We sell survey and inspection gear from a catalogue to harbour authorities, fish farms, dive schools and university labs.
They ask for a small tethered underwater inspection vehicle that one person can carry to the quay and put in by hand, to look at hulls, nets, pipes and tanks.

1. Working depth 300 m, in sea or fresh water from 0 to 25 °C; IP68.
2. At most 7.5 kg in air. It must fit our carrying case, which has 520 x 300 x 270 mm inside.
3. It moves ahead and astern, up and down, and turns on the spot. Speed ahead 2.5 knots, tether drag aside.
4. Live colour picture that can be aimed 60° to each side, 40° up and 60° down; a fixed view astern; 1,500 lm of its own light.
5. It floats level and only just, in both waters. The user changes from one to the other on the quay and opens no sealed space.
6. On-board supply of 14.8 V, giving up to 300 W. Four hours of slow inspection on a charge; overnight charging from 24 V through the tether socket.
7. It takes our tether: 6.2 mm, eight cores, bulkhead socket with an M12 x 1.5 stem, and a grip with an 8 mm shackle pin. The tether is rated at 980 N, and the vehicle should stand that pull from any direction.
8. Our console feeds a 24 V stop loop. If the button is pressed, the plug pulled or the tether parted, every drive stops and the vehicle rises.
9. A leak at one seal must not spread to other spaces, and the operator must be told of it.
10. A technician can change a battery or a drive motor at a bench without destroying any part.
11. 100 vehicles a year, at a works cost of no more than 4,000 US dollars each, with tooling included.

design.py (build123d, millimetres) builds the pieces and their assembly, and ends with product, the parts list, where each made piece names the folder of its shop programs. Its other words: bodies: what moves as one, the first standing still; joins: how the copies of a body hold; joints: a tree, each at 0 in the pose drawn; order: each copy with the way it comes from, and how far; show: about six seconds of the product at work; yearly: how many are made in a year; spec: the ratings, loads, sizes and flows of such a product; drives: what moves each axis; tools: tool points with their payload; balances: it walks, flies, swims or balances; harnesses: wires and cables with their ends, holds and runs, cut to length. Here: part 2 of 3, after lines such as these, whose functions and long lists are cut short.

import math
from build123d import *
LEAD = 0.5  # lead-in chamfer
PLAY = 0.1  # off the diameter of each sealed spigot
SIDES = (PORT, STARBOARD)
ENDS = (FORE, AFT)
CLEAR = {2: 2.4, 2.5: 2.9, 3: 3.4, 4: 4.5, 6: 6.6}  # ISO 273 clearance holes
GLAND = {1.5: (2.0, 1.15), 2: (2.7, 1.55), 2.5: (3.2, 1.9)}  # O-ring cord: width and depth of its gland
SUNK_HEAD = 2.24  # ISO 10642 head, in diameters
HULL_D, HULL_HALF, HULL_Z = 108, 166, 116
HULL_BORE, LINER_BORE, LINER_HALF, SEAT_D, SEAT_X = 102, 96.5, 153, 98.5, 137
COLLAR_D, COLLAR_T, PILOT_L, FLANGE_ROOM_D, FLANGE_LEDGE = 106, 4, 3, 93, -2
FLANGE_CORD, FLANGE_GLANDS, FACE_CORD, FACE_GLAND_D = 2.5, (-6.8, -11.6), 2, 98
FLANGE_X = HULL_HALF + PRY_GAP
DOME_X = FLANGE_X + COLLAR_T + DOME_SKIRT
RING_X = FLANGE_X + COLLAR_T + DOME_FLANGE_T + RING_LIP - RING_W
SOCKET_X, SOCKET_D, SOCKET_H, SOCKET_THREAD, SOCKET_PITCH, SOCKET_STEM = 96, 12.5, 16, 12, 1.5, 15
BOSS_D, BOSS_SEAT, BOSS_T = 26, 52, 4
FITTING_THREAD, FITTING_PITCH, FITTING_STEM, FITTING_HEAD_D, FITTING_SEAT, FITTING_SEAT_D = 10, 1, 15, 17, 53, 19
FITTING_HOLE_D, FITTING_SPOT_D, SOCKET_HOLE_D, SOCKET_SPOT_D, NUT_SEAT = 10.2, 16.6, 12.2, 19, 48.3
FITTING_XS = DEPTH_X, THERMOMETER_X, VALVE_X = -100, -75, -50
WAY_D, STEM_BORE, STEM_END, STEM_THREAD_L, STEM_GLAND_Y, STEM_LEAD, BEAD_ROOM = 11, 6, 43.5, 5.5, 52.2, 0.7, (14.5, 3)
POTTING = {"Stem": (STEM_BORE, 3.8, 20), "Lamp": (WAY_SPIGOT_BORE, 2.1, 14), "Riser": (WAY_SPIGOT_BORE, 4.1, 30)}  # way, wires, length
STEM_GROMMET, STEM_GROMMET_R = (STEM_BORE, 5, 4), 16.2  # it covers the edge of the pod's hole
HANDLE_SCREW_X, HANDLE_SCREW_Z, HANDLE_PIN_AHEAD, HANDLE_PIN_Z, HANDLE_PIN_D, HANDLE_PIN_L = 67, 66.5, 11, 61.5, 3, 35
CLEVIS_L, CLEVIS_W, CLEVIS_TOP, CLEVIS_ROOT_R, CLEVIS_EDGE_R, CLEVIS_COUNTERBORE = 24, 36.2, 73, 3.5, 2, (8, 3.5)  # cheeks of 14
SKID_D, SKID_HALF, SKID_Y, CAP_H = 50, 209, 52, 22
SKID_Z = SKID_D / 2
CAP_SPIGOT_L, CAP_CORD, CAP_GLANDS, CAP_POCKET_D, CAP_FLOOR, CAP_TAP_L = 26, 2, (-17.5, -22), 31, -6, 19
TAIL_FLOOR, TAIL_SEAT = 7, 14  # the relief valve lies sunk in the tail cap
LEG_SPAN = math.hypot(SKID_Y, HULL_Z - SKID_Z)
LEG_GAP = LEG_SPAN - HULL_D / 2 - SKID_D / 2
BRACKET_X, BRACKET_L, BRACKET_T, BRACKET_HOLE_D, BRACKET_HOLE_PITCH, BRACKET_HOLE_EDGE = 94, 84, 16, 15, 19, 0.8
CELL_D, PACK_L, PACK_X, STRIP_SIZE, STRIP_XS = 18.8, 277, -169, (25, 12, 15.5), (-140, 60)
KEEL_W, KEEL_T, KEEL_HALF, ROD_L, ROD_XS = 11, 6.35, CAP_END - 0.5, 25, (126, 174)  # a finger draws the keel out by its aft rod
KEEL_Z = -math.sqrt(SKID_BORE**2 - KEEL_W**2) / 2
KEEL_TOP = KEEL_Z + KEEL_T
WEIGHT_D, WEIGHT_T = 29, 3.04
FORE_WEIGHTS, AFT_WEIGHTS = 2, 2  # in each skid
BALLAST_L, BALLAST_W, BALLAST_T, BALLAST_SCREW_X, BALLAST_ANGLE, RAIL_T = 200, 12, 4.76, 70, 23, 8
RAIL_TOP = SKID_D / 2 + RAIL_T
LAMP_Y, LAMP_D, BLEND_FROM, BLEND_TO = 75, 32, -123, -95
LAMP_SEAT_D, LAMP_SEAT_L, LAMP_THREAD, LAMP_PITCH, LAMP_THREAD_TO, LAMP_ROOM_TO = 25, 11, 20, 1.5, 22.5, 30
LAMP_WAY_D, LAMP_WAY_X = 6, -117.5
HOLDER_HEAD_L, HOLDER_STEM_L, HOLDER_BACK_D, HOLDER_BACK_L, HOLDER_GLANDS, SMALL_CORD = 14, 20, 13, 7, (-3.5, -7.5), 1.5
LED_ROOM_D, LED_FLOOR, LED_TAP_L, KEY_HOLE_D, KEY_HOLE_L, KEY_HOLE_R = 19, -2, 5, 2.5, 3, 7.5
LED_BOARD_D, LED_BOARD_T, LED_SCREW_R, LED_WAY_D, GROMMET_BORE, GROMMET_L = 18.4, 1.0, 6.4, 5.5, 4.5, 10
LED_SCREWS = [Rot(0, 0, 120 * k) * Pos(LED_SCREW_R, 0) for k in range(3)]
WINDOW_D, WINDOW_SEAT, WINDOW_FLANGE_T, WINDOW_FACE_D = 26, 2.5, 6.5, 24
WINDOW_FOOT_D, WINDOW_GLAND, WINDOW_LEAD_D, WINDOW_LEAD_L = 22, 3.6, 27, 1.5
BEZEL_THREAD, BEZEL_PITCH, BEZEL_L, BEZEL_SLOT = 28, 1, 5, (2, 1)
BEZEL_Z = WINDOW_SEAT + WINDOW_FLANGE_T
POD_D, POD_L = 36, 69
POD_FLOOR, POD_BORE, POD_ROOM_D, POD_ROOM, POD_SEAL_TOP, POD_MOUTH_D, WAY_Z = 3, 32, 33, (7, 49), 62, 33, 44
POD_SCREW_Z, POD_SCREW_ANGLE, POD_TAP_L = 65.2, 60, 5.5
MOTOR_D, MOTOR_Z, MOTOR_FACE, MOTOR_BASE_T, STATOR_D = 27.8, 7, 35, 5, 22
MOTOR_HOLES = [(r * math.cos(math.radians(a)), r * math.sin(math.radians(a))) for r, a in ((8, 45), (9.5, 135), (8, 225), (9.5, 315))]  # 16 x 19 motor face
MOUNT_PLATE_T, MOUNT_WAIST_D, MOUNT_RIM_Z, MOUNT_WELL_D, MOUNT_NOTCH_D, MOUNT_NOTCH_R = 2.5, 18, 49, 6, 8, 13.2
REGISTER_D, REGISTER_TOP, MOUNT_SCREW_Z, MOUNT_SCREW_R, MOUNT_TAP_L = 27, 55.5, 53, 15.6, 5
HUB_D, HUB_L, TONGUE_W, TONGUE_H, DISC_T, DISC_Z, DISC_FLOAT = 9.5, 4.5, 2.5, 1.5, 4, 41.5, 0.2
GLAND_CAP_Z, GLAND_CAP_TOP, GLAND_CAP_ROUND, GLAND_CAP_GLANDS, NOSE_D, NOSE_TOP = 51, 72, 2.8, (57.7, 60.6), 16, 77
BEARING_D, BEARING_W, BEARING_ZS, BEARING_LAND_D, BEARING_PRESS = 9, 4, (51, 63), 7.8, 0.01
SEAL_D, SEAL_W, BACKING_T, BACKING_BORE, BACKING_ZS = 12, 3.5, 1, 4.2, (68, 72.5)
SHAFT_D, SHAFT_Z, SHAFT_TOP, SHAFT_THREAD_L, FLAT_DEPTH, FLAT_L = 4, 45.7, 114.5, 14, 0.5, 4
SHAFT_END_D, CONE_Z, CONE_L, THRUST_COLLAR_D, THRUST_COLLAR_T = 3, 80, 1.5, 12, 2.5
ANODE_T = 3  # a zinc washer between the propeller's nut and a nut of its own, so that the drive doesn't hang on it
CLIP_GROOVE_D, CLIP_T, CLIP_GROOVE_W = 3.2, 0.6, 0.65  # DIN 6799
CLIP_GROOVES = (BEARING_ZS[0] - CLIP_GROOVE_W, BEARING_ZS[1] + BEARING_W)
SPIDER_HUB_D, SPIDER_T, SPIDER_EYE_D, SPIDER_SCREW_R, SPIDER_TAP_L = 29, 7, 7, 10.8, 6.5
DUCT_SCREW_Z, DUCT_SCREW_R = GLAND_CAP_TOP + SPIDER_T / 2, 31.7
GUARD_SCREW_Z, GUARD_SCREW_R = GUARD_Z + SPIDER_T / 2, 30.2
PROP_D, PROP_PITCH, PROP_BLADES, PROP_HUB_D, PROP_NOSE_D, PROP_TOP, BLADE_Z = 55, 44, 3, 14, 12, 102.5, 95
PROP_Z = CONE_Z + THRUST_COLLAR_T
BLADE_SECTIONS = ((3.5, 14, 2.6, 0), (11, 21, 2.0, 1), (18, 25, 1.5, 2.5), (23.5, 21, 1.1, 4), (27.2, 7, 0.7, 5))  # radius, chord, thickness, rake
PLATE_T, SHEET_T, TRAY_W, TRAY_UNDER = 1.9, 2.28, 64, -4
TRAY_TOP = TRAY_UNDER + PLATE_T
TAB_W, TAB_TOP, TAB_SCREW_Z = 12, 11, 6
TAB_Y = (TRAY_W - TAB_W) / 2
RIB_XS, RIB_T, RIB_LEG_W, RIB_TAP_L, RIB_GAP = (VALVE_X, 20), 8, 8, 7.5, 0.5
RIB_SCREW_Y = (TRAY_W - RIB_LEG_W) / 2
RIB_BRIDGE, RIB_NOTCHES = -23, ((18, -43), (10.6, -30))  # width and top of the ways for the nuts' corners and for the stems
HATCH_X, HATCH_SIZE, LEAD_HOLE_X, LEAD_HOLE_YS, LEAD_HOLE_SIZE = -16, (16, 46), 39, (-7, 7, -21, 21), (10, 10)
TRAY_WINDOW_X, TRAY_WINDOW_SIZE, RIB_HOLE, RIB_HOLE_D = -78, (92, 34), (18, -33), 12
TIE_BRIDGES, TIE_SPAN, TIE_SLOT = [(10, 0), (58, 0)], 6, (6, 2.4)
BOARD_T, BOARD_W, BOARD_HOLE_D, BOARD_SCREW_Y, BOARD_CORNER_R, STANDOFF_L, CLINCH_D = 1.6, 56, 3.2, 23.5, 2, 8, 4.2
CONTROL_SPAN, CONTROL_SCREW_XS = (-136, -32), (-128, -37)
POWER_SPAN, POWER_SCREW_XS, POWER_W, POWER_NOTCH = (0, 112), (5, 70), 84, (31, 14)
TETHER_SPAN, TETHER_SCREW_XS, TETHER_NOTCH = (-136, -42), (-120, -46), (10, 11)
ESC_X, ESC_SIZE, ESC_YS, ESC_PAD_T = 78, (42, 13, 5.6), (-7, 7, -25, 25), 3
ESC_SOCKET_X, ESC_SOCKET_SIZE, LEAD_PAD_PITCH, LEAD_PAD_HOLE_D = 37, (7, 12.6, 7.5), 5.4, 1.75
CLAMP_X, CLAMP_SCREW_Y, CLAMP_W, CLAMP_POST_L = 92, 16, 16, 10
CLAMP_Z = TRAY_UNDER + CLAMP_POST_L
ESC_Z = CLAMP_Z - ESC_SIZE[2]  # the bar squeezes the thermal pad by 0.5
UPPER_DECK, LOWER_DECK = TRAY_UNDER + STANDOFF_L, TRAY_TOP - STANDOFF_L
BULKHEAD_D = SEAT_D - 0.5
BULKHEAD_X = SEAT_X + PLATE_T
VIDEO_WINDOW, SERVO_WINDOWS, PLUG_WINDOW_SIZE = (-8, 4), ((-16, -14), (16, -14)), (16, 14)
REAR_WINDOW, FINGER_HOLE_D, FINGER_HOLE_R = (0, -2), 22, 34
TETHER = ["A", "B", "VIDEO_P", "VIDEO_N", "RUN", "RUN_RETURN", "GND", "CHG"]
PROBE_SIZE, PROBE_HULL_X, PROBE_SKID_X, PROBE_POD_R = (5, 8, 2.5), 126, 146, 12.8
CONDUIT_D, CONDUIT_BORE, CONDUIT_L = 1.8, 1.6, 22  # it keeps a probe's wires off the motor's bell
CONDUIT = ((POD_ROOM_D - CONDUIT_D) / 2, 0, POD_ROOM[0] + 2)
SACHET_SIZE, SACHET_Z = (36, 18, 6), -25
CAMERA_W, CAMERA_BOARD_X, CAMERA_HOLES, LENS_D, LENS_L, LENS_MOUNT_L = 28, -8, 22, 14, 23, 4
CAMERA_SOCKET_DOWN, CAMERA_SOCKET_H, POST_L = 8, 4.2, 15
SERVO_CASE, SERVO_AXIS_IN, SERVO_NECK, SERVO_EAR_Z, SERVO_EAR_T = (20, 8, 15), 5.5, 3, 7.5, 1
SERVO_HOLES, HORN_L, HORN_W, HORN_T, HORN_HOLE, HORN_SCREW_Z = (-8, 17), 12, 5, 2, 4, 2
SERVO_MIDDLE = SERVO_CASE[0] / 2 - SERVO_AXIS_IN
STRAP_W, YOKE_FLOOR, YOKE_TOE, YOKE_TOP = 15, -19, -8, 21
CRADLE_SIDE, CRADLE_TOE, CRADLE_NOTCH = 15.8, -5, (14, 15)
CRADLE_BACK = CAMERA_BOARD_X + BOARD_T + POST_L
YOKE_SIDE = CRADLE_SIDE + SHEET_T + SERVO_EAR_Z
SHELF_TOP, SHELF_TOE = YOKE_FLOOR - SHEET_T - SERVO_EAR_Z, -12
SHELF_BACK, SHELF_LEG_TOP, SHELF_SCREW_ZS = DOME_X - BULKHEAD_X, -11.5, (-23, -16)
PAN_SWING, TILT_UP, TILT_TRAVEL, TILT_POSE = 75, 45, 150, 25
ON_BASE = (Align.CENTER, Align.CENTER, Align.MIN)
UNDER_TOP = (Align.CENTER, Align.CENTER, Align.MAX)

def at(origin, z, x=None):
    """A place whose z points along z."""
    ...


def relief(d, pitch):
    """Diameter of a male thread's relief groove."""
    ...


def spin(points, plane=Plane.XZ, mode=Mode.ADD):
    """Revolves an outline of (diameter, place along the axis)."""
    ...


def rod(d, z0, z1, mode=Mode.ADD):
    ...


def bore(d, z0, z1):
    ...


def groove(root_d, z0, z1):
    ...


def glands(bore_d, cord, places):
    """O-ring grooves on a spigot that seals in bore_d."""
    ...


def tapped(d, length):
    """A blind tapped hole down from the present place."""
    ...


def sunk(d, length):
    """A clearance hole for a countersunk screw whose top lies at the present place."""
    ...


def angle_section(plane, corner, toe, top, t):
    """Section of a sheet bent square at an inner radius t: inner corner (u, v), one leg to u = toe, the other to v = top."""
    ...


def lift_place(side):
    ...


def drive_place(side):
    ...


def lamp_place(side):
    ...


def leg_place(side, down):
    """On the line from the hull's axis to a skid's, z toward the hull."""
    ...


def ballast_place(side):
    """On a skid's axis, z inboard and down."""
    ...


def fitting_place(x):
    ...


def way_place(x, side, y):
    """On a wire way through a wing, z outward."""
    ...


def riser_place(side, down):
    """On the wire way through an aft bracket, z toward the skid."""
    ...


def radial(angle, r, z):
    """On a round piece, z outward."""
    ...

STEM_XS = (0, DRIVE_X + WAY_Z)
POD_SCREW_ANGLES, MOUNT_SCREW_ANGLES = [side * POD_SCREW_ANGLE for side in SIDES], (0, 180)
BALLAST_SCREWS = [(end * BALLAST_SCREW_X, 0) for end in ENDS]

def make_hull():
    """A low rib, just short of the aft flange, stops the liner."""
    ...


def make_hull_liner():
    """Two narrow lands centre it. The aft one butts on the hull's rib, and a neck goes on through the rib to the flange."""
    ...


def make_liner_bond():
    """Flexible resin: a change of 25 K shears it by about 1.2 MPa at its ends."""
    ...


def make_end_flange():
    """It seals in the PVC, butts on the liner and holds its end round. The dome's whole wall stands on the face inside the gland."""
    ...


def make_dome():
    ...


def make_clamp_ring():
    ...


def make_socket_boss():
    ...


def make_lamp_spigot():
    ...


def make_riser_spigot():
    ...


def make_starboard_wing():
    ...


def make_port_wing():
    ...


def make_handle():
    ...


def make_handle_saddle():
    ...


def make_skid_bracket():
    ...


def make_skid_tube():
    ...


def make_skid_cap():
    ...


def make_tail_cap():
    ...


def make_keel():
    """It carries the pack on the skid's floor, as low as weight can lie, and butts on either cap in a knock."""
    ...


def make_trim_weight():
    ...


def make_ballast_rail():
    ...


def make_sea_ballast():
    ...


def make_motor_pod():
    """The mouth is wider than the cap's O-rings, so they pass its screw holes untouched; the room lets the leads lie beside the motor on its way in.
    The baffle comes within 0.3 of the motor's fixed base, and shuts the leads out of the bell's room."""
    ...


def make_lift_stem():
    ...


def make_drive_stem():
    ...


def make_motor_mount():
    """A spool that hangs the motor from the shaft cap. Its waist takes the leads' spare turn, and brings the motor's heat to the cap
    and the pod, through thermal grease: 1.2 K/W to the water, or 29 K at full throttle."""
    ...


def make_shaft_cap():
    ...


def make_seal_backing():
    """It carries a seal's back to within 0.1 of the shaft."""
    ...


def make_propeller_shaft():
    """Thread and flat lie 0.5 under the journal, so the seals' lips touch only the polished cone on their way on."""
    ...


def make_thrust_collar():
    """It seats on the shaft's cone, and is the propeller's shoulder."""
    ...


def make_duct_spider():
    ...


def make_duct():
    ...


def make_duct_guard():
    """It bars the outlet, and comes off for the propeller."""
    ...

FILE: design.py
# ---------------------------------------------------------------- lamp


def make_lamp_holder():
    """A pin spanner turns it by two holes under the LED board, so it can't be turned with the leads soldered on."""
    spigot, root, shoulder = LAMP_SEAT_D - PLAY, relief(LAMP_THREAD, LAMP_PITCH), LEAD - LAMP_SEAT_L
    with BuildPart() as holder:
        spin([
            (0, -HOLDER_STEM_L), (root, -HOLDER_STEM_L), (LAMP_THREAD, 1.2 - HOLDER_STEM_L), (LAMP_THREAD, shoulder), (spigot - 2 * LEAD, shoulder),
            (spigot, shoulder + LEAD), (spigot, 0), (LAMP_D, 0), (LAMP_D, HOLDER_HEAD_L - LEAD), (LAMP_D - 2 * LEAD, HOLDER_HEAD_L), (0, HOLDER_HEAD_L),
        ])
        groove(root, shoulder - 2.5, shoulder)
        glands(LAMP_SEAT_D, SMALL_CORD, HOLDER_GLANDS)
        bore(HOLDER_BACK_D, -HOLDER_STEM_L, HOLDER_BACK_L - HOLDER_STEM_L)
        bore(LED_ROOM_D, LED_FLOOR, HOLDER_HEAD_L)
        spin([(0, WINDOW_SEAT), (WINDOW_D, WINDOW_SEAT), (WINDOW_D, BEZEL_Z - WINDOW_LEAD_L), (WINDOW_LEAD_D, BEZEL_Z), (0, BEZEL_Z)], mode=Mode.SUBTRACT)
        bore(BEZEL_THREAD, BEZEL_Z, HOLDER_HEAD_L)
        bore(BEZEL_THREAD + 0.2, BEZEL_Z, BEZEL_Z + 1.5 * BEZEL_PITCH)
        bore(LED_WAY_D, -HOLDER_STEM_L, LED_FLOOR)
        with Locations(LED_SCREWS), Locations((0, 0, LED_FLOOR)):
            tapped(2, LED_TAP_L)
        with PolarLocations(KEY_HOLE_R, 2, 90):
            bore(KEY_HOLE_D, LED_FLOOR - KEY_HOLE_L, LED_FLOOR)
            with Locations((0, 0, LED_FLOOR - KEY_HOLE_L)):
                Cone(0, KEY_HOLE_D / 2, 0.3 * KEY_HOLE_D, align=UNDER_TOP, mode=Mode.SUBTRACT)
    return holder.part


def make_lamp_window():
    """It carries both its seals in: one in its groove, 26.7 across, which clears the bezel's thread and meets an 18 degree lead-in, and one round its foot."""
    rim, foot, top = WINDOW_D - PLAY, GLAND[SMALL_CORD][1], WINDOW_FLANGE_T + BEZEL_L + LEAD
    with BuildPart() as window:
        spin([
            (0, 0), (WINDOW_FOOT_D, 0), (WINDOW_FOOT_D, foot), (rim - 0.4, foot), (rim, foot + 0.2), (rim, WINDOW_FLANGE_T),
            (WINDOW_FACE_D, WINDOW_FLANGE_T), (WINDOW_FACE_D, top - LEAD), (WINDOW_FACE_D - 2 * LEAD, top), (0, top),
        ])
        glands(WINDOW_D, SMALL_CORD, [WINDOW_GLAND])
    return window.part


def make_lamp_bezel():
    eye, root = WINDOW_FACE_D + 3 * PLAY, relief(BEZEL_THREAD, BEZEL_PITCH)
    with BuildPart() as bezel:
        spin([(eye, 0), (root, 0), (BEZEL_THREAD, 0.8), (BEZEL_THREAD, BEZEL_L), (eye, BEZEL_L)], Plane.YZ)
        with Locations((0, 0, BEZEL_L)):
            Box(LAMP_D, *BEZEL_SLOT, align=UNDER_TOP, mode=Mode.SUBTRACT)
    return bezel.part


# ---------------------------------------------------------------- tray, boards and camera brackets

LOWER_POSTS = [(x, side * BOARD_SCREW_Y) for x in CONTROL_SCREW_XS + POWER_SCREW_XS for side in SIDES]
UPPER_POSTS = [(x, side * BOARD_SCREW_Y) for x in TETHER_SCREW_XS for side in SIDES]
CLAMP_POSTS = [(CLAMP_X, side * CLAMP_SCREW_Y) for side in SIDES]
RIB_SCREWS = [(x, side * RIB_SCREW_Y) for x in RIB_XS for side in SIDES]
TAB_SCREWS = [(side * TAB_Y, TAB_SCREW_Z) for side in SIDES]
CAMERA_SCREWS = [(a * CAMERA_HOLES / 2, b * CAMERA_HOLES / 2) for a in SIDES for b in SIDES]
TRAY_FLAT = SEAT_X - 2 * PLATE_T


def tray_outline():
    """The tray's deck, between the bends of its tabs."""
    with BuildSketch() as outline:
        Rectangle(2 * TRAY_FLAT, TRAY_W)
        for x, size in ((HATCH_X, HATCH_SIZE), (TRAY_WINDOW_X, TRAY_WINDOW_SIZE)):
            with Locations((x, 0)):
                RectangleRounded(*size, 4, mode=Mode.SUBTRACT)
        with Locations([(LEAD_HOLE_X, y) for y in LEAD_HOLE_YS]):
            RectangleRounded(*LEAD_HOLE_SIZE, 2, mode=Mode.SUBTRACT)
        with Locations(TIE_BRIDGES), GridLocations(0, TIE_SPAN, 1, 2):
            SlotOverall(*TIE_SLOT, mode=Mode.SUBTRACT)
        with Locations(LOWER_POSTS + UPPER_POSTS + CLAMP_POSTS):
            Circle(CLINCH_D / 2, mode=Mode.SUBTRACT)
        with Locations(RIB_SCREWS):
            Circle(CLEAR[3] / 2, mode=Mode.SUBTRACT)
    return outline.sketch


def make_tray():
    with BuildPart() as tray:
        extrude(Pos(0, 0, TRAY_UNDER) * tray_outline(), PLATE_T)
        for end in ENDS:
            for y, z in TAB_SCREWS:
                section = angle_section(Plane.XZ.offset(-y), (end * (SEAT_X - PLATE_T), TRAY_TOP), end * (TRAY_FLAT - 1), TAB_TOP, PLATE_T)
                extrude(section, TAB_W / 2, both=True)
                with Locations(at((end * SEAT_X, y, z), (end, 0, 0))):
                    bore(CLINCH_D, -PLATE_T, 0)
    return tray.part


def make_tray_rib():
    """The notch clears the fittings' nuts at any angle, and the sensors' leads; on the relief valve's round stem it keeps the tray level."""
    with BuildPart() as rib:
        with BuildSketch():
            Circle(LINER_BORE / 2 - 0.4)
            with Locations((0, TRAY_UNDER)):
                Rectangle(TRAY_W, HULL_D, align=(Align.CENTER, Align.MAX), mode=Mode.INTERSECT)
            with Locations((0, RIB_BRIDGE)):
                RectangleRounded(TRAY_W - 2 * RIB_LEG_W, HULL_D, 3, align=(Align.CENTER, Align.MIN), mode=Mode.SUBTRACT)
            with Locations([(side * RIB_HOLE[0], RIB_HOLE[1]) for side in SIDES]):
                Circle(RIB_HOLE_D / 2, mode=Mode.SUBTRACT)
            for width, top in RIB_NOTCHES:
                with Locations((0, top)):
                    RectangleRounded(width, HULL_D, 1, align=(Align.CENTER, Align.MAX), mode=Mode.SUBTRACT)
        extrude(amount=RIB_T)
        with Locations([at((side * RIB_SCREW_Y, TRAY_UNDER, RIB_T / 2), (0, 1, 0)) for side in SIDES]):
            tapped(3, RIB_TAP_L)
    return rib.part


def make_clamp_bar():
    with BuildPart() as bar:
        with BuildSketch():
            RectangleRounded(CLAMP_W, 2 * ESC_YS[-1] + ESC_SIZE[1], 6)
            with GridLocations(0, 2 * CLAMP_SCREW_Y, 1, 2):
                Circle(CLEAR[3] / 2, mode=Mode.SUBTRACT)
        extrude(amount=SHEET_T)
    return bar.part


def bulkhead_outline(windows):
    with BuildSketch() as outline:
        Circle(BULKHEAD_D / 2)
        with Locations(TAB_SCREWS):
            Circle(CLEAR[3] / 2, mode=Mode.SUBTRACT)
        with Locations(*windows):
            RectangleRounded(*PLUG_WINDOW_SIZE, 3, mode=Mode.SUBTRACT)
    return outline.sketch


def make_front_bulkhead():
    with BuildPart() as bulkhead:
        extrude(bulkhead_outline([VIDEO_WINDOW, *SERVO_WINDOWS]), PLATE_T)
        with Locations([(0, -z) for z in SHELF_SCREW_ZS]):
            bore(CLINCH_D, 0, PLATE_T)
    return bulkhead.part


def make_rear_bulkhead():
    with BuildPart() as bulkhead:
        extrude(bulkhead_outline([REAR_WINDOW]), PLATE_T)
        with Locations(CAMERA_SCREWS):
            bore(2, 0, PLATE_T)
        with PolarLocations(FINGER_HOLE_R, 3, 90):
            bore(FINGER_HOLE_D, 0, PLATE_T)
    return bulkhead.part


def board_outline(span, screw_xs, notch=None, width=BOARD_W, rib_x=None):
    """A board that lies between two places along the hull; notches clear the tray's tabs and a rib's legs."""
    with BuildSketch() as outline:
        with Locations((sum(span) / 2, 0)):
            Rectangle(span[1] - span[0], width)
        if notch:
            with Locations([(span[0], side * width / 2) for side in SIDES]):
                Rectangle(2 * notch[0], 2 * notch[1], mode=Mode.SUBTRACT)
        if rib_x:
            with Locations([(rib_x, side * RIB_SCREW_Y) for side in SIDES]):
                Rectangle(RIB_T + 2 * BOARD_CORNER_R, RIB_LEG_W + 2 * RIB_GAP, mode=Mode.SUBTRACT)
        fillet(outline.vertices(), BOARD_CORNER_R)
        with Locations([(x, side * BOARD_SCREW_Y) for x in screw_xs for side in SIDES]):
            Circle(BOARD_HOLE_D / 2, mode=Mode.SUBTRACT)
    return outline.sketch


def make_control_board():
    with BuildPart() as board:
        extrude(board_outline(CONTROL_SPAN, CONTROL_SCREW_XS, rib_x=RIB_XS[0]), BOARD_T)
    return board.part


def make_power_board():
    with BuildPart() as board:
        extrude(board_outline(POWER_SPAN, POWER_SCREW_XS, POWER_NOTCH, POWER_W, RIB_XS[1]), BOARD_T)
        with Locations([(LEAD_HOLE_X, y) for y in LEAD_HOLE_YS]), GridLocations(0, LEAD_PAD_PITCH, 1, 2):
            Hole(LEAD_PAD_HOLE_D / 2)
    return board.part


def make_tether_board():
    with BuildPart() as board:
        extrude(board_outline(TETHER_SPAN, TETHER_SCREW_XS, TETHER_NOTCH), BOARD_T)
    return board.part


def make_led_board():
    """Its three screws bed it on the lamp holder's floor in thermal grease."""
    with BuildPart() as board:
        rod(LED_BOARD_D, 0, LED_BOARD_T)
        with Locations(LED_SCREWS):
            Hole(1.1)
    return board.part


SERVO_WINDOW = (SERVO_CASE[0] + 0.4, SERVO_CASE[1] + 0.4)
PAN_SERVO = at((0, 0, YOKE_FLOOR - SHEET_T), (0, 0, 1), (1, 0, 0))
TILT_SERVO = at((0, CRADLE_SIDE + SHEET_T, 0), (0, -1, 0), (0, 0, 1))


def servo_seat(place):
    """Window and tapped holes in the sheet that a servo's ears lie on."""
    with Locations(place * Pos(SERVO_MIDDLE, 0, -SERVO_EAR_Z)):
        Box(*SERVO_WINDOW, SHEET_T, align=UNDER_TOP, mode=Mode.SUBTRACT)
    with Locations([place * Pos(x, 0, -SERVO_EAR_Z) for x in SERVO_HOLES]):
        bore(2, -SHEET_T, 0)


def horn_holes(place):
    with Locations([place * Pos(side * HORN_HOLE, 0, HORN_SCREW_Z) for side in SIDES]):
        sunk(2, HORN_SCREW_Z)


def make_pan_bracket():
    with BuildPart() as bracket:
        extrude(angle_section(Plane.XZ, (SHELF_BACK - SHEET_T, SHELF_TOP), SHELF_TOE, SHELF_LEG_TOP, SHEET_T), STRAP_W / 2, both=True)
        servo_seat(PAN_SERVO)
        with Locations([at((SHELF_BACK, 0, z), (1, 0, 0)) for z in SHELF_SCREW_ZS]):
            bore(CLEAR[3], -SHEET_T, 0)
    return bracket.part


def make_pan_yoke():
    with BuildPart() as yoke:
        extrude(angle_section(Plane.YZ, (YOKE_SIDE, YOKE_FLOOR), YOKE_TOE, YOKE_TOP, SHEET_T), STRAP_W / 2, both=True)
        servo_seat(TILT_SERVO)
        horn_holes(PAN_SERVO)
    return yoke.part


def make_tilt_cradle():
    with BuildPart() as cradle:
        extrude(angle_section(Plane.XY, (CRADLE_BACK, CRADLE_SIDE), CRADLE_TOE, -CAMERA_W / 2, SHEET_T), CAMERA_W / 2, both=True)
        horn_holes(TILT_SERVO)
        with BuildSketch(Plane.YZ.offset(CRADLE_BACK)):
            with Locations(CAMERA_SCREWS):
                Circle(1)
            with Locations((0, CAMERA_SOCKET_DOWN)):
                RectangleRounded(*CRADLE_NOTCH, 1)
        extrude(amount=SHEET_T, mode=Mode.SUBTRACT)
    return cradle.part


# ---------------------------------------------------------------- bought units


def make_motor_stator():
    base = MOTOR_FACE - MOTOR_BASE_T
    with BuildPart() as stator:
        with BuildSketch(Plane.XY.offset(MOTOR_Z + 6)):
            Circle(STATOR_D / 2)
            with PolarLocations(STATOR_D / 2, 12):
                Rectangle(9, 1.2, mode=Mode.SUBTRACT)
        extrude(amount=14)
        rod(9, MOTOR_Z + 3, base)
        rod(MOTOR_D, base, MOTOR_FACE)
        bore(SHAFT_D + 0.04, MOTOR_Z, MOTOR_FACE)
        with Locations(MOTOR_HOLES):
            bore(3, base, MOTOR_FACE)
    return stator.part


def make_motor_rotor():
    rim, tip = MOTOR_FACE - MOTOR_BASE_T - 0.5, DISC_Z - 0.2
    with BuildPart() as rotor:
        spin([(0, MOTOR_Z), (MOTOR_D - 4, MOTOR_Z), (MOTOR_D, MOTOR_Z + 2), (MOTOR_D, rim), (STATOR_D + 0.6, rim), (STATOR_D + 0.6, MOTOR_Z + 2.9), (0, MOTOR_Z + 2.9)])
        rod(SHAFT_D, MOTOR_Z, tip)
        rod(7, MOTOR_FACE + 0.1, MOTOR_FACE + 0.7)
        with PolarLocations(8, 5):
            bore(4.5, MOTOR_Z, MOTOR_Z + 3)
        with Locations((SHAFT_D - FLAT_DEPTH, 0, tip)):
            Box(SHAFT_D, SHAFT_D, FLAT_L, align=UNDER_TOP, mode=Mode.SUBTRACT)
    return rotor.part


def make_coupling_hub():
    with BuildPart() as hub:
        rod(HUB_D, -TONGUE_H, HUB_L)
        with GridLocations(0, HUB_D + TONGUE_W, 1, 2):
            Box(HUB_D, HUB_D, TONGUE_H, align=UNDER_TOP, mode=Mode.SUBTRACT)
        bore(SHAFT_D, -TONGUE_H, HUB_L)
        with Locations(at((0, 0, HUB_L / 2), (1, 0, 0))):
            bore(3, 0, HUB_D)
    return hub.part


def make_coupling_disc():
    with BuildPart() as disc:
        rod(HUB_D, 0, DISC_T)
        Box(TONGUE_W, 2 * HUB_D, TONGUE_H + 0.1, align=ON_BASE, mode=Mode.SUBTRACT)
        with Locations((0, 0, DISC_T)):
            Box(2 * HUB_D, TONGUE_W, TONGUE_H + 0.1, align=UNDER_TOP, mode=Mode.SUBTRACT)
    return disc.part


def blade(hand):
    with BuildPart() as wing:
        for radius, chord, thickness, rake in BLADE_SECTIONS:
            with BuildSketch(Plane((radius, 0, BLADE_Z + rake), x_dir=(0, math.tau * radius, hand * PROP_PITCH), z_dir=(1, 0, 0))):
                with BuildLine():
                    SagittaArc((-chord / 2, 0), (chord / 2, 0), thickness / 2)
                    SagittaArc((chord / 2, 0), (-chord / 2, 0), thickness / 2)
                make_face()
        loft()
    return wing.part


def make_propeller(hand):
    """hand: 1 for a right-hand screw, -1 for a left."""
    one = blade(hand)
    with BuildPart() as propeller:
        spin([(0, PROP_Z), (PROP_HUB_D, PROP_Z), (PROP_NOSE_D, PROP_TOP), (0, PROP_TOP)])
        with PolarLocations(0, PROP_BLADES, 60):
            add(one)
        with BuildSketch():
            Circle(SHAFT_END_D / 2 + 0.02)
            with Locations((SHAFT_END_D - FLAT_DEPTH + 0.02, 0)):
                Rectangle(SHAFT_END_D, SHAFT_END_D, mode=Mode.SUBTRACT)
        extrude(amount=PROP_TOP, mode=Mode.SUBTRACT)
    return propeller.part


def make_bearing_inner():
    with BuildPart() as ring:
        rod(5.6, 0, BEARING_W)
        bore(SHAFT_D, 0, BEARING_W)
    return ring.part


def make_bearing_outer():
    with BuildPart() as ring:
        spin([(7.6, 0), (BEARING_D, 0), (BEARING_D, BEARING_W), (7.6, BEARING_W), (7.6, BEARING_W - 0.3), (5.7, BEARING_W - 0.3), (5.7, 0.3), (7.6, 0.3)])
        chamfer(ring.edges().filter_by(GeomType.CIRCLE).group_by(Edge.radius)[-1], 0.15)
    return ring.part


def make_shaft_seal():
    """The open side, with the lip, faces the water at +z and is packed with grease; the rim is the steel case."""
    with BuildPart() as seal:
        spin([(BACKING_BORE, 0), (SEAL_D, 0), (SEAL_D, SEAL_W), (SEAL_D - 3.5, SEAL_W), (SEAL_D - 3.5, 1.5),
              (SHAFT_D + 2, 1.5), (SHAFT_D + 1.5, 3), (SHAFT_D, 3), (SHAFT_D, 2)])
    return seal.part


def make_servo_case():
    with BuildPart() as case:
        with Locations((SERVO_MIDDLE, 0, -SERVO_NECK)):
            Box(*SERVO_CASE, align=UNDER_TOP)
        with Locations((SERVO_MIDDLE, 0, -SERVO_EAR_Z)):
            Box(SERVO_HOLES[1] - SERVO_HOLES[0] + 4, SERVO_CASE[1], SERVO_EAR_T, align=ON_BASE)
        with Locations([(x, 0) for x in SERVO_HOLES]):
            Hole(1.1)
        bore(4.1, -6, 0)
        bore(6.1, -7.05, -4.95)
    return case.part


def make_servo_horn():
    with BuildPart() as horn:
        with BuildSketch():
            SlotOverall(HORN_L, HORN_W)
            with GridLocations(2 * HORN_HOLE, 0, 2, 1):
                Circle(1, mode=Mode.SUBTRACT)
        extrude(amount=-HORN_T)
        rod(4, -5, 0)
        rod(6, -7, -5)
    return horn.part


def make_camera():
    """Looks along +z from the front of its board; +y is down in the image."""
    with BuildPart() as camera:
        with BuildSketch():
            RectangleRounded(CAMERA_W, CAMERA_W, 2)
            with Locations(CAMERA_SCREWS):
                Circle(1.1, mode=Mode.SUBTRACT)
        extrude(amount=-BOARD_T)
        Box(LENS_D + 2, LENS_D + 2, LENS_MOUNT_L, align=ON_BASE)
        spin([(0, 0), (LENS_D, 0), (LENS_D, 10), (12, 10), (12, LENS_L - 7), (LENS_D, LENS_L - 7), (LENS_D, LENS_L), (11, LENS_L), (9, LENS_L - 1), (0, LENS_L - 0.4)])
        with Locations((0, CAMERA_SOCKET_DOWN, -BOARD_T)):
            Box(5, 3, CAMERA_SOCKET_H, align=UNDER_TOP)
    return camera.part


def make_speed_controller():
    with BuildPart() as controller:
        Box(*ESC_SIZE, align=(Align.MIN, Align.CENTER, Align.MIN))
        fillet(controller.edges().filter_by(Axis.X), 1)
        with Locations((ESC_SOCKET_X, 0)):
            Box(*ESC_SOCKET_SIZE, align=ON_BASE)
    return controller.part


def make_thermal_pad():
    with BuildPart() as pad:
        Box(ESC_SIZE[0] - 10, ESC_SIZE[1], ESC_PAD_T, align=(Align.MIN, Align.CENTER, Align.MIN))
    return pad.part


def make_battery_pack():
    """Four pairs of 18650 cells and their protection board in one sleeve."""
    with BuildPart() as pack:
        with BuildSketch(Plane.YZ):
            SlotOverall(2 * CELL_D, CELL_D)
        extrude(amount=PACK_L)
    return pack.part


def make_pack_strip():
    """Drawn as squeezed from 20. Two on a pack hold its keel down on the skid's floor, with about 12 N."""
    with BuildPart() as strip:
        Box(*STRIP_SIZE, align=ON_BASE)
    return strip.part


def make_leak_probe():
    with BuildPart() as probe:
        Box(*PROBE_SIZE, align=ON_BASE)
    return probe.part


def make_desiccant():
    with BuildPart() as sachet:
        Box(*SACHET_SIZE, align=ON_BASE)
        fillet(sachet.edges(), 2)
    return sachet.part


def fitting(thread, stem, head_d, head_h):
    """A bulkhead body: threaded stem, a head with two flats, and a gland under the head."""
    width, depth = GLAND[SMALL_CORD]
    rod(head_d, 0, head_h)
    with Locations([(0, side * (head_d - 1), depth + 0.5) for side in SIDES]):
        Box(head_d, head_d, head_h, align=ON_BASE, mode=Mode.SUBTRACT)
    bore(thread + 1 + 2 * width, 0, depth)
    rod(thread + 1, 0, depth)
    rod(thread, -stem, 0)


def make_tether_socket():
    with BuildPart() as socket:
        fitting(SOCKET_THREAD, SOCKET_STEM, SOCKET_THREAD + 7, 3)
        rod(SOCKET_D, 3, SOCKET_H)
        groove(SOCKET_D - 1.5, SOCKET_H - 4, SOCKET_H - 3)
        bore(SOCKET_D - 3, SOCKET_H - 7, SOCKET_H)
        with PolarLocations(3, len(TETHER)):
            rod(1, SOCKET_H - 7, SOCKET_H - 2)
    return socket.part


def make_depth_sensor():
    with BuildPart() as sensor:
        fitting(FITTING_THREAD, FITTING_STEM, FITTING_HEAD_D, 6)
        bore(3, 4, 6)
    return sensor.part


def make_thermometer():
    with BuildPart() as sensor:
        fitting(FITTING_THREAD, FITTING_STEM, FITTING_HEAD_D, 5)
        rod(5, 5, 11)
    return sensor.part


def make_relief_valve():
    with BuildPart() as valve:
        fitting(FITTING_THREAD, FITTING_STEM, FITTING_HEAD_D, 5)
        hexagon(5, 2, 5, Mode.SUBTRACT)
    return valve.part


# ---------------------------------------------------------------- standard parts

NUT = {3: (5.5, 2.4), 4: (7, 3.2), 6: (10, 5.2), 10: (14, 4), 12: (16, 5)}  # across flats, height
NUT_COLLAR = {3: 1.6, 4: 1.8}  # ISO 10511
ANODE_Z = PROP_TOP + NUT[3][1] + NUT_COLLAR[3]


def hexagon(across_flats, z0, z1, mode=Mode.ADD):
    with BuildSketch(Plane.XY.offset(z0)) as outline:
        RegularPolygon(across_flats / 2, 6, major_radius=False)
    extrude(outline.sketch, z1 - z0, mode=mode)


def shank(d, length):
    spin([(0, -length), (0.76 * d, -length), (d, 0.12 * d - length), (d, 0), (0, 0)])


def make_cap_screw(d, length):
    """ISO 4762"""
    head, key = {2: (3.8, 1.5), 4: (7, 3)}[d]
    with BuildPart() as screw:
        shank(d, length)
        rod(head, 0, d)
        hexagon(key, 0.45 * d, d, Mode.SUBTRACT)
    return screw.part


def make_button_screw(d, length):
    """ISO 7380"""
    head, key = {3: (5.7, 2), 4: (7.6, 2.5), 6: (10.5, 4)}[d]
    with BuildPart() as screw:
        shank(d, length)
        spin([(0, 0), (head, 0), (head, 0.1 * d), (0.8 * head, 0.35 * d), (0.48 * head, 0.55 * d), (0, 0.55 * d)])
        hexagon(key, 0.2 * d, d, Mode.SUBTRACT)
    return screw.part


def make_sunk_screw(d, length):
    """ISO 10642"""
    with BuildPart() as screw:
        shank(d, length)
        Cone(d / 2, SUNK_HEAD * d / 2, (SUNK_HEAD - 1) * d / 2, align=UNDER_TOP)
        hexagon({2: 1.3, 2.5: 1.5}[d], -0.44 * d, 0, Mode.SUBTRACT)
    return screw.part


def make_set_screw():
    """ISO 4026 M3 x 3"""
    with BuildPart() as screw:
        shank(3, 3)
        hexagon(1.5, -1.5, 0, Mode.SUBTRACT)
    return screw.part


def make_nut(d, collar=0):
    """ISO 4032, ISO 10511 with its collar, or from M10 a thin lock nut"""
    flats, height = NUT[d]
    with BuildPart() as nut:
        hexagon(flats, 0, height)
        if collar:
            rod(flats - 0.4, height, height + collar)
        bore(d, 0, height + collar)
    return nut.part


def make_pin(d, z0, z1):
    """A threaded rod"""
    with BuildPart() as pin:
        rod(d, z0, z1)
        chamfer(pin.edges().filter_by(GeomType.CIRCLE), d / 10)
    return pin.part


def make_spring_pin(d, length):
    """ISO 8752"""
    with BuildPart() as pin:
        rod(d, 0, length)
        chamfer(pin.edges().filter_by(GeomType.CIRCLE), d / 10)
        bore(0.6 * d, 0, length)
        Box(d, 0.12 * d, length, align=(Align.MIN, Align.CENTER, Align.MIN), mode=Mode.SUBTRACT)
    return pin.part


def make_sleeve(outer, inner, length):
    """A clinch standoff, a length of tube, or resin round a bundle of wires"""
    with BuildPart() as sleeve:
        rod(outer, 0, length)
        bore(inner, 0, length)
    return sleeve.part


def make_clinch_nut():
    with BuildPart() as nut:
        spin([(3, -0.9), (CLINCH_D, -0.9), (CLINCH_D, 0), (6.3, 0), (6.3, 1.5), (3, 1.5)])
    return nut.part


def make_camera_post():
    with BuildPart() as post:
        hexagon(4, 0, POST_L)
        rod(2, -3, 0)
        bore(2, POST_L - 6, POST_L)
    return post.part


def make_shaft_clip():
    """DIN 6799"""
    with BuildPart() as clip:
        with BuildSketch():
            Circle(3.5)
            Circle(CLIP_GROOVE_D / 2, mode=Mode.SUBTRACT)
            Rectangle(4, 2.7, align=(Align.MIN, Align.CENTER), mode=Mode.SUBTRACT)
        extrude(amount=CLIP_T)
    return clip.part


def make_o_ring(inner, cord):
    with BuildPart() as ring:
        Torus((inner + cord) / 2, cord / 2)
    return ring.part


# ---------------------------------------------------------------- assembly

HULL = Pos(0, 0, HULL_Z)
FLIP = Rot(180, 0, 0)
HEAD = HULL * Pos(-DOME_X, 0, 0) * FLIP
AIM = HEAD * Rot(0, -TILT_POSE, 0)
HORNS = (HEAD * PAN_SERVO, AIM * TILT_SERVO)
HULL_ENDS = [HULL * at((0, 0, 0), (end, 0, 0), (0, 0, -1)) for end in ENDS]
SKIDS = [HULL * leg_place(side, LEG_SPAN) for side in SIDES]
SKID_AXES = [Pos(0, side * SKID_Y, SKID_Z) for side in SIDES]
SKID_ENDS = [at((end * SKID_HALF, side * SKID_Y, SKID_Z), (end, 0, 0), (0, 1, 0)) for end in ENDS for side in SIDES]
NOSES, TAILS = SKID_ENDS[:2], SKID_ENDS[2:]
RAILS = [HULL * ballast_place(side) for side in SIDES]
LAMPS = [HULL * lamp_place(side) for side in SIDES]
THRUSTER_NAMES = ("port lift", "starboard lift", "port drive", "starboard drive")
THRUSTERS = [HULL * place(side) for place in (lift_place, drive_place) for side in SIDES]
SPIDERS = [thruster * Rot(0, 0, 180) for thruster in THRUSTERS]  # one arm points outboard, so that a key reaches every guard screw
MOTOR_HUB, SHAFT_HUB = at((0, 0, DISC_Z), (0, 0, -1), (1, 0, 0)), Pos(0, 0, DISC_Z + DISC_T + DISC_FLOAT) * Rot(0, 0, 90)
SHAFTS = [thruster * Rot(0, 0, 90) for thruster in THRUSTERS]
STEMS = [HULL * way_place(x, side, STEM_END) for x in STEM_XS for side in SIDES]

LAMP_WAYS = [HULL * way_place(LAMP_WAY_X, side, NUT_SEAT) for side in SIDES]
RISERS = [HULL * riser_place(side, NUT_SEAT) for side in SIDES]
FITTINGS = [*[HULL * fitting_place(x) for x in FITTING_XS], *[tail * Pos(0, 0, TAIL_SEAT) for tail in TAILS]]
FITTING_NUTS = [
    *[HULL * Pos(x, 0, -NUT_SEAT) for x in FITTING_XS], *[tail * Pos(0, 0, TAIL_FLOOR) * FLIP for tail in TAILS],
    *[stem * Pos(0, 0, NUT_SEAT - STEM_END) * FLIP for stem in STEMS],
]
SOCKET = HULL * Pos(SOCKET_X, 0, BOSS_SEAT + BOSS_T)
ACROSS = HULL * Plane.YZ.location
FRONT_CAMERA = AIM * at((CAMERA_BOARD_X, 0, 0), (-1, 0, 0), (0, -1, 0))
REAR_CAMERA = ACROSS * Pos(0, 0, BULKHEAD_X + POST_L + BOARD_T) * Rot(0, 0, 180)
CAMERAS = (FRONT_CAMERA, REAR_CAMERA)
PROBES = [  # each at the lowest place of its room
    *[thruster * Rot(0, 0, downhill) * Pos(PROBE_POD_R, 0, POD_FLOOR) for thruster, downhill in zip(THRUSTERS, (180, 180, -90, 90))],
    *[skid * at((PROBE_SKID_X, side * KEEL_W / 2, KEEL_TOP - PROBE_SIZE[0] / 2), (0, side, 0), (0, 0, -1)) for skid, side in zip(SKID_AXES, SIDES)],
    *[HULL * at((end * PROBE_HULL_X, 0, -LINER_BORE / 2), (0, 0, 1), (0, 1, 0)) for end in ENDS],
]

if __name__ == "__main__":
    end_flange, dome, clamp_ring, saddle = make_end_flange(), make_dome(), make_clamp_ring(), make_handle_saddle()
    bracket, skid_tube, skid_cap, tail_cap = make_skid_bracket(), make_skid_tube(), make_skid_cap(), make_tail_cap()
    pack, pack_strip, keel, weight = make_battery_pack(), make_pack_strip(), make_keel(), make_trim_weight()
    lift_stem, drive_stem, lamp_spigot, riser_spigot = make_lift_stem(), make_drive_stem(), make_lamp_spigot(), make_riser_spigot()
    stem_potting, lamp_potting, riser_potting = (make_sleeve(*size) for size in POTTING.values())
    relief_valve, backing, collar, stem_grommet = make_relief_valve(), make_seal_backing(), make_thrust_collar(), make_sleeve(*STEM_GROMMET)
    rail, ballast, thermal_pad = make_ballast_rail(), make_sea_ballast(), make_thermal_pad()
    anode, conduit = make_sleeve(PROP_NOSE_D, SHAFT_END_D + 2 * PLAY, ANODE_T), make_sleeve(CONDUIT_D, CONDUIT_BORE, CONDUIT_L)
    pod, mount, shaft_cap, shaft = make_motor_pod(), make_motor_mount(), make_shaft_cap(), make_propeller_shaft()
    spider, duct, guard, stator, rotor = make_duct_spider(), make_duct(), make_duct_guard(), make_motor_stator(), make_motor_rotor()
    hub, disc, right_propeller, left_propeller = make_coupling_hub(), make_coupling_disc(), make_propeller(1), make_propeller(-1)
    inner_ring, outer_ring, seal, clip = make_bearing_inner(), make_bearing_outer(), make_shaft_seal(), make_shaft_clip()
    holder, window, bezel, led_board = make_lamp_holder(), make_lamp_window(), make_lamp_bezel(), make_led_board()
    rib, controller, probe, camera, camera_post = make_tray_rib(), make_speed_controller(), make_leak_probe(), make_camera(), make_camera_post()
    servo_case, servo_horn, grommet = make_servo_case(), make_servo_horn(), make_sleeve(LED_WAY_D, GROMMET_BORE, GROMMET_L)
    hull_ring, dome_ring, skid_ring = make_o_ring(98, FLANGE_CORD), make_o_ring(96, FACE_CORD), make_o_ring(38.5, CAP_CORD)
    pod_ring, lamp_ring, window_ring, seat_ring, socket_ring, fitting_ring, stem_ring = (make_o_ring(d, SMALL_CORD) for d in (29.5, 22.5, 23.5, 21.5, 13, 11, 8.5))
    standoff, bar_standoff, clinch_nut = make_sleeve(CLINCH_D, 3, STANDOFF_L), make_sleeve(CLINCH_D, 3, CLAMP_POST_L), make_clinch_nut()
    handle_pin, trim_rod = make_spring_pin(HANDLE_PIN_D, HANDLE_PIN_L), make_pin(6, -ROD_L, 0)
    m3x6, m3x8, m4x12, m6x20 = make_button_screw(3, 6), make_button_screw(3, 8), make_button_screw(4, 12), make_button_screw(6, 20)
    m2x4, m2x5, m4x40 = make_cap_screw(2, 4), make_cap_screw(2, 5), make_cap_screw(4, 40)
    sunk_m2x6, spider_screw, pod_screw, horn_screw = make_sunk_screw(2, 6), make_sunk_screw(2.5, 12), make_sunk_screw(2.5, 6), make_sunk_screw(2, 4)
    shaft_nut, lock_nut = (make_nut(d, height) for d, height in NUT_COLLAR.items())
    trim_nut, fitting_nut, set_screw = make_nut(6), make_nut(FITTING_THREAD), make_set_screw()

    assembly = Compound(children=[
        HULL * make_hull(),  # Hull-1
        HULL * make_hull_liner(),  # Hull liner-1
        HULL * make_liner_bond(),  # Liner bond-1
        HULL * make_port_wing(),  # Port wing-1
        HULL * make_starboard_wing(),  # Starboard wing-1
        HULL * Pos(SOCKET_X, 0, BOSS_SEAT) * make_socket_boss(),  # Socket boss-1
        SOCKET * make_tether_socket(),  # Tether socket-1
        SOCKET * Pos(0, 0, GLAND[SMALL_CORD][1] / 2) * socket_ring,  # Socket O-ring-1
        HULL * Pos(SOCKET_X, 0, NUT_SEAT) * FLIP * make_nut(SOCKET_THREAD),  # Socket nut-1
        FITTINGS[0] * make_depth_sensor(),  # Depth sensor-1
        FITTINGS[1] * make_thermometer(),  # Thermometer-1
        *[p * relief_valve for p in FITTINGS[2:]],  # Relief valve
        *[p * Pos(0, 0, GLAND[SMALL_CORD][1] / 2) * fitting_ring for p in FITTINGS],  # Fitting O-ring
        *[p * fitting_nut for p in FITTING_NUTS],  # Fitting nut
        *[p * lamp_spigot for p in LAMP_WAYS],  # Lamp spigot
        *[p * lamp_potting for p in LAMP_WAYS],  # Lamp potting
        *[p * riser_spigot for p in RISERS],  # Riser spigot
        *[p * riser_potting for p in RISERS],  # Riser potting
        *[p * Pos(0, 0, FLANGE_X) * end_flange for p in HULL_ENDS],  # End flange
        *[p * Pos(0, 0, FLANGE_X + z) * hull_ring for p in HULL_ENDS for z in FLANGE_GLANDS],  # Hull O-ring
        *[p * Pos(0, 0, FLANGE_X + COLLAR_T - GLAND[FACE_CORD][1] / 2) * dome_ring for p in HULL_ENDS],  # Dome O-ring
        *[p * Pos(0, 0, FLANGE_X + COLLAR_T) * dome for p in HULL_ENDS],  # Dome
        *[p * Pos(0, 0, RING_X) * clamp_ring for p in HULL_ENDS],  # Clamp ring
        *[HULL * Pos(end * HANDLE_SCREW_X, 0, 0) * saddle for end in ENDS],  # Handle saddle
        HULL * Plane.XZ.location * make_handle(),  # Handle-1
        *[HULL * at((end * HANDLE_SCREW_X, CLEVIS_COUNTERBORE[1] - CLEVIS_W / 2, HANDLE_SCREW_Z), (0, -1, 0)) * m4x40 for end in ENDS],  # Handle screw
        *[HULL * at((end * HANDLE_SCREW_X, CLEVIS_W / 2, HANDLE_SCREW_Z), (0, 1, 0), (1, 0, 0)) * lock_nut for end in ENDS],  # Handle nut
        *[HULL * at((end * HANDLE_SCREW_X - HANDLE_PIN_AHEAD, -HANDLE_PIN_L / 2, HANDLE_PIN_Z), (0, 1, 0), (0, 0, 1)) * handle_pin for end in ENDS],  # Handle pin
        *[HULL * Pos(end * BRACKET_X, 0, 0) * leg_place(side, (HULL_D + LEG_GAP) / 2) * bracket for end in ENDS for side in SIDES],  # Skid bracket
        *[p * skid_tube for p in SKIDS],  # Skid tube
        *[p * rail for p in RAILS],  # Ballast rail
        *[p * Pos(0, 0, RAIL_TOP) * ballast for p in RAILS],  # Sea ballast
        *[p * Pos(x, y, RAIL_TOP + BALLAST_T) * m4x12 for p in RAILS for x, y in BALLAST_SCREWS],  # Ballast screw
        *[p * skid_cap for p in NOSES],  # Skid cap
        *[p * tail_cap for p in TAILS],  # Tail cap
        *[p * Pos(0, 0, z) * skid_ring for p in SKID_ENDS for z in CAP_GLANDS],  # Skid O-ring
        *[p * Pos(0, 0, KEEL_Z) * keel for p in SKID_AXES],  # Keel
        *[p * Pos(0, 0, CAP_FLOOR - (k + 1) * WEIGHT_T) * weight for k in range(FORE_WEIGHTS) for p in NOSES],  # Trim weight
        *[p * Pos(ROD_XS[0], 0, KEEL_TOP + k * WEIGHT_T) * weight for k in range(AFT_WEIGHTS) for p in SKID_AXES],  # Trim weight
        *[p * Pos(0, 0, CAP_FLOOR - FORE_WEIGHTS * WEIGHT_T) * FLIP * m6x20 for p in NOSES],  # Weight screw
        *[p * Pos(x, 0, KEEL_Z + ROD_L) * trim_rod for p in SKID_AXES for x in ROD_XS],  # Trim rod
        *[p * Pos(ROD_XS[0], 0, KEEL_TOP + AFT_WEIGHTS * WEIGHT_T) * trim_nut for p in SKID_AXES],  # Trim nut
        *[p * Pos(PACK_X, 0, KEEL_TOP + CELL_D / 2) * pack for p in SKID_AXES],  # Battery pack
        *[p * Pos(x, 0, KEEL_TOP + CELL_D) * pack_strip for p in SKID_AXES for x in STRIP_XS],  # Pack strip
        *[p * pod for p in THRUSTERS],  # Motor pod
        *[p * lift_stem for p in STEMS[:2]],  # Lift stem
        *[p * Rot(0, 0, 90) * drive_stem for p in STEMS[2:]],  # Drive stem
        *[p * Pos(0, 0, STEM_GLAND_Y - STEM_END) * stem_ring for p in STEMS],  # Stem O-ring
        *[p * Pos(0, 0, LEAD) * stem_potting for p in STEMS],  # Stem potting
        *[p * radial(0, STEM_GROMMET_R, WAY_Z) * stem_grommet for p in THRUSTERS],  # Stem grommet
        *[p * radial(angle, POD_D / 2, POD_SCREW_Z) * pod_screw for p in THRUSTERS for angle in POD_SCREW_ANGLES],  # Pod screw
        *[p * radial(angle, MOUNT_SCREW_R, MOUNT_SCREW_Z) * sunk_m2x6 for p in THRUSTERS for angle in MOUNT_SCREW_ANGLES],  # Mount screw
        *[p * mount for p in THRUSTERS],  # Motor mount
        *[p * stator for p in THRUSTERS],  # Motor stator
        *[p * rotor for p in THRUSTERS],  # Motor rotor
        *[p * Pos(x, y, MOTOR_FACE + MOUNT_PLATE_T) * m3x6 for p in THRUSTERS for x, y in MOTOR_HOLES],  # Motor screw
        *[p * h * hub for h in (MOTOR_HUB, SHAFT_HUB) for p in THRUSTERS],  # Coupling hub
        *[p * h * at((SHAFT_D / 2 - FLAT_DEPTH + 3, 0, HUB_L / 2), (1, 0, 0)) * set_screw for h in (MOTOR_HUB, SHAFT_HUB) for p in THRUSTERS],  # Set screw
        *[p * Pos(0, 0, DISC_Z) * disc for p in SHAFTS],  # Coupling disc
        *[p * shaft_cap for p in THRUSTERS],  # Shaft cap
        *[p * Pos(0, 0, z) * pod_ring for p in THRUSTERS for z in GLAND_CAP_GLANDS],  # Pod O-ring
        *[p * Pos(0, 0, z) * outer_ring for p in THRUSTERS for z in BEARING_ZS],  # Bearing outer ring
        *[p * Pos(0, 0, z) * inner_ring for p in THRUSTERS for z in BEARING_ZS],  # Bearing inner ring
        *[p * Pos(0, 0, z) * backing for p in THRUSTERS for z in BACKING_ZS],  # Seal backing
        *[p * Pos(0, 0, z + BACKING_T) * seal for p in THRUSTERS for z in BACKING_ZS],  # Shaft seal
        *[p * shaft for p in SHAFTS],  # Propeller shaft
        *[p * Pos(0, 0, z) * clip for p in THRUSTERS for z in (BEARING_ZS[0] - CLIP_T, CLIP_GROOVES[1])],  # Shaft clip
        *[p * Pos(0, 0, CONE_Z) * collar for p in SHAFTS],  # Thrust collar
        *[p * left_propeller for p in SHAFTS[0::2]],  # Left propeller
        *[p * right_propeller for p in SHAFTS[1::2]],  # Right propeller
        *[p * Pos(0, 0, PROP_TOP) * shaft_nut for p in SHAFTS],  # Propeller nut
        *[p * Pos(0, 0, ANODE_Z) * anode for p in SHAFTS],  # Shaft anode
        *[p * Pos(0, 0, ANODE_Z + ANODE_T) * shaft_nut for p in SHAFTS],  # Anode nut
        *[p * spider for p in SPIDERS],  # Duct spider
        *[p * Rot(0, 0, 90 * k) * Pos(SPIDER_SCREW_R, 0, GLAND_CAP_TOP + SPIDER_T) * spider_screw for p in SPIDERS for k in range(4)],  # Spider screw
        *[p * duct for p in SPIDERS],  # Duct
        *[p * Rot(0, 0, 120 * k) * at((DUCT_SCREW_R, 0, DUCT_SCREW_Z), (1, 0, 0)) * sunk_m2x6 for p in SPIDERS for k in range(3)],  # Duct screw
        *[p * guard for p in SPIDERS],  # Duct guard
        *[p * Rot(0, 0, 120 * k) * at((GUARD_SCREW_R, 0, GUARD_SCREW_Z), (1, 0, 0)) * sunk_m2x6 for p in SPIDERS for k in range(3)],  # Guard screw
        *[p * holder for p in LAMPS],  # Lamp holder
        *[p * Pos(0, 0, z) * lamp_ring for p in LAMPS for z in HOLDER_GLANDS],  # Lamp O-ring
        *[p * Pos(0, 0, LED_FLOOR - GROMMET_L) * grommet for p in LAMPS],  # Lamp grommet
        *[p * Pos(0, 0, LED_FLOOR) * led_board for p in LAMPS],  # LED board
        *[p * s * Pos(0, 0, LED_FLOOR + LED_BOARD_T) * m2x5 for p in LAMPS for s in LED_SCREWS],  # LED screw
        *[p * Pos(0, 0, WINDOW_SEAT) * window for p in LAMPS],  # Lamp window
        *[p * Pos(0, 0, WINDOW_SEAT + WINDOW_GLAND) * window_ring for p in LAMPS],  # Window O-ring
        *[p * Pos(0, 0, WINDOW_SEAT + GLAND[SMALL_CORD][1] / 2) * seat_ring for p in LAMPS],  # Window seat O-ring
        *[p * Pos(0, 0, BEZEL_Z) * bezel for p in LAMPS],  # Lamp bezel
        HULL * make_tray(),  # Tray-1
        *[ACROSS * Pos(0, 0, x - RIB_T / 2) * rib for x in RIB_XS],  # Tray rib
        *[HULL * Pos(x, y, TRAY_TOP) * m3x8 for x, y in RIB_SCREWS],  # Rib screw
        *[HULL * Pos(x, y, TRAY_TOP) * FLIP * standoff for x, y in LOWER_POSTS],  # Standoff
        *[HULL * Pos(x, y, TRAY_UNDER) * standoff for x, y in UPPER_POSTS],  # Standoff
        *[HULL * Pos(x, y, TRAY_UNDER) * bar_standoff for x, y in CLAMP_POSTS],  # Bar standoff
        *[HULL * at((end * (SEAT_X - PLATE_T), y, z), (-end, 0, 0)) * clinch_nut for end in ENDS for y, z in TAB_SCREWS],  # Clinch nut
        *[HULL * at((-SEAT_X, 0, -z), (1, 0, 0)) * clinch_nut for z in SHELF_SCREW_ZS],  # Clinch nut
        HULL * Pos(0, 0, LOWER_DECK) * FLIP * make_control_board(),  # Control board-1
        HULL * Pos(0, 0, LOWER_DECK) * FLIP * make_power_board(),  # Power board-1
        HULL * Pos(0, 0, UPPER_DECK) * make_tether_board(),  # Tether board-1
        *[HULL * Pos(x, y, LOWER_DECK - BOARD_T) * FLIP * m3x6 for x, y in LOWER_POSTS],  # Board screw
        *[HULL * Pos(x, y, UPPER_DECK + BOARD_T) * m3x6 for x, y in UPPER_POSTS],  # Board screw
        *[HULL * Pos(ESC_X, y, TRAY_TOP) * thermal_pad for y in ESC_YS],  # Thermal pad
        *[HULL * Pos(ESC_X, y, ESC_Z) * controller for y in ESC_YS],  # Speed controller
        HULL * Pos(CLAMP_X, 0, CLAMP_Z) * make_clamp_bar(),  # Clamp bar-1
        *[HULL * Pos(x, y, CLAMP_Z + SHEET_T) * m3x6 for x, y in CLAMP_POSTS],  # Bar screw
        *[p * probe for p in PROBES],  # Leak probe
        *[p * Pos(CONDUIT) * conduit for p in THRUSTERS],  # Probe conduit
        ACROSS * Pos(0, 0, -BULKHEAD_X) * make_front_bulkhead(),  # Front bulkhead-1
        ACROSS * Pos(0, 0, SEAT_X) * make_rear_bulkhead(),  # Rear bulkhead-1
        ACROSS * Pos(0, SACHET_Z, BULKHEAD_X) * make_desiccant(),  # Desiccant-1
        *[HULL * at((end * BULKHEAD_X, y, z), (end, 0, 0)) * m3x6 for end in ENDS for y, z in TAB_SCREWS],  # Bulkhead screw
        HEAD * make_pan_bracket(),  # Pan bracket-1
        *[HEAD * at((SHELF_BACK - SHEET_T, 0, z), (-1, 0, 0)) * m3x6 for z in SHELF_SCREW_ZS],  # Bracket screw
        *[HEAD * p * servo_case for p in (PAN_SERVO, TILT_SERVO)],  # Servo case
        *[p * servo_horn for p in HORNS],  # Servo horn
        *[HEAD * p * Pos(x, 0, SERVO_EAR_T - SERVO_EAR_Z) * m2x4 for p in (PAN_SERVO, TILT_SERVO) for x in SERVO_HOLES],  # Servo screw
        *[p * Pos(side * HORN_HOLE, 0, HORN_SCREW_Z) * horn_screw for p in HORNS for side in SIDES],  # Horn screw
        HEAD * make_pan_yoke(),  # Pan yoke-1
        AIM * make_tilt_cradle(),  # Tilt cradle-1
        *[p * camera for p in CAMERAS],  # Camera
        *[p * Pos(x, y, -BOARD_T - POST_L) * camera_post for p in CAMERAS for x, y in CAMERA_SCREWS],  # Camera post
        *[p * Pos(x, y, 0) * m2x5 for p in CAMERAS for x, y in CAMERA_SCREWS],  # Camera screw
    ])

# ---------------------------------------------------------------- product

PVC, ALLOY, SHEET_ALLOY, ACETAL, STAINLESS = "PVC", "aluminium 6061-T6", "aluminium 5052-H32", "acetal (POM)", "stainless steel 316"
YELLOW, BLACK, BRIGHT = "#f8d01c paint", "#202024 anodised", "aluminium"
UP, DOWN, AHEAD, ASTERN = (0, 0, 1), (0, 0, -1), (-1, 0, 0), (1, 0, 0)
MOTOR = "brushless outrunner motor 2214, 500 KV, 14.8 V 120 W, shaft 4"
SERVO = "digital sub-micro servo 20 x 8, metal gears, 5 V, 0.18 N m, 180 deg, with aluminium horn"


def point(place, x, y, z):
    return [round(v, 3) for v in (place * Pos(x, y, z)).position]


def way(place, x, y, z):
    return [round(v, 6) for v in ((place * Pos(x, y, z)).position - place.position).normalized()]


def male(d, pitch, z0, z1):
    return {"male": True, "d": d, "pitch": pitch, "from": [0, 0, z0], "to": [0, 0, z1]}


def female(d, pitch, z0, z1, place=Location()):
    return {"male": False, "d": d, "pitch": pitch, "from": point(place, 0, 0, z0), "to": point(place, 0, 0, z1)}
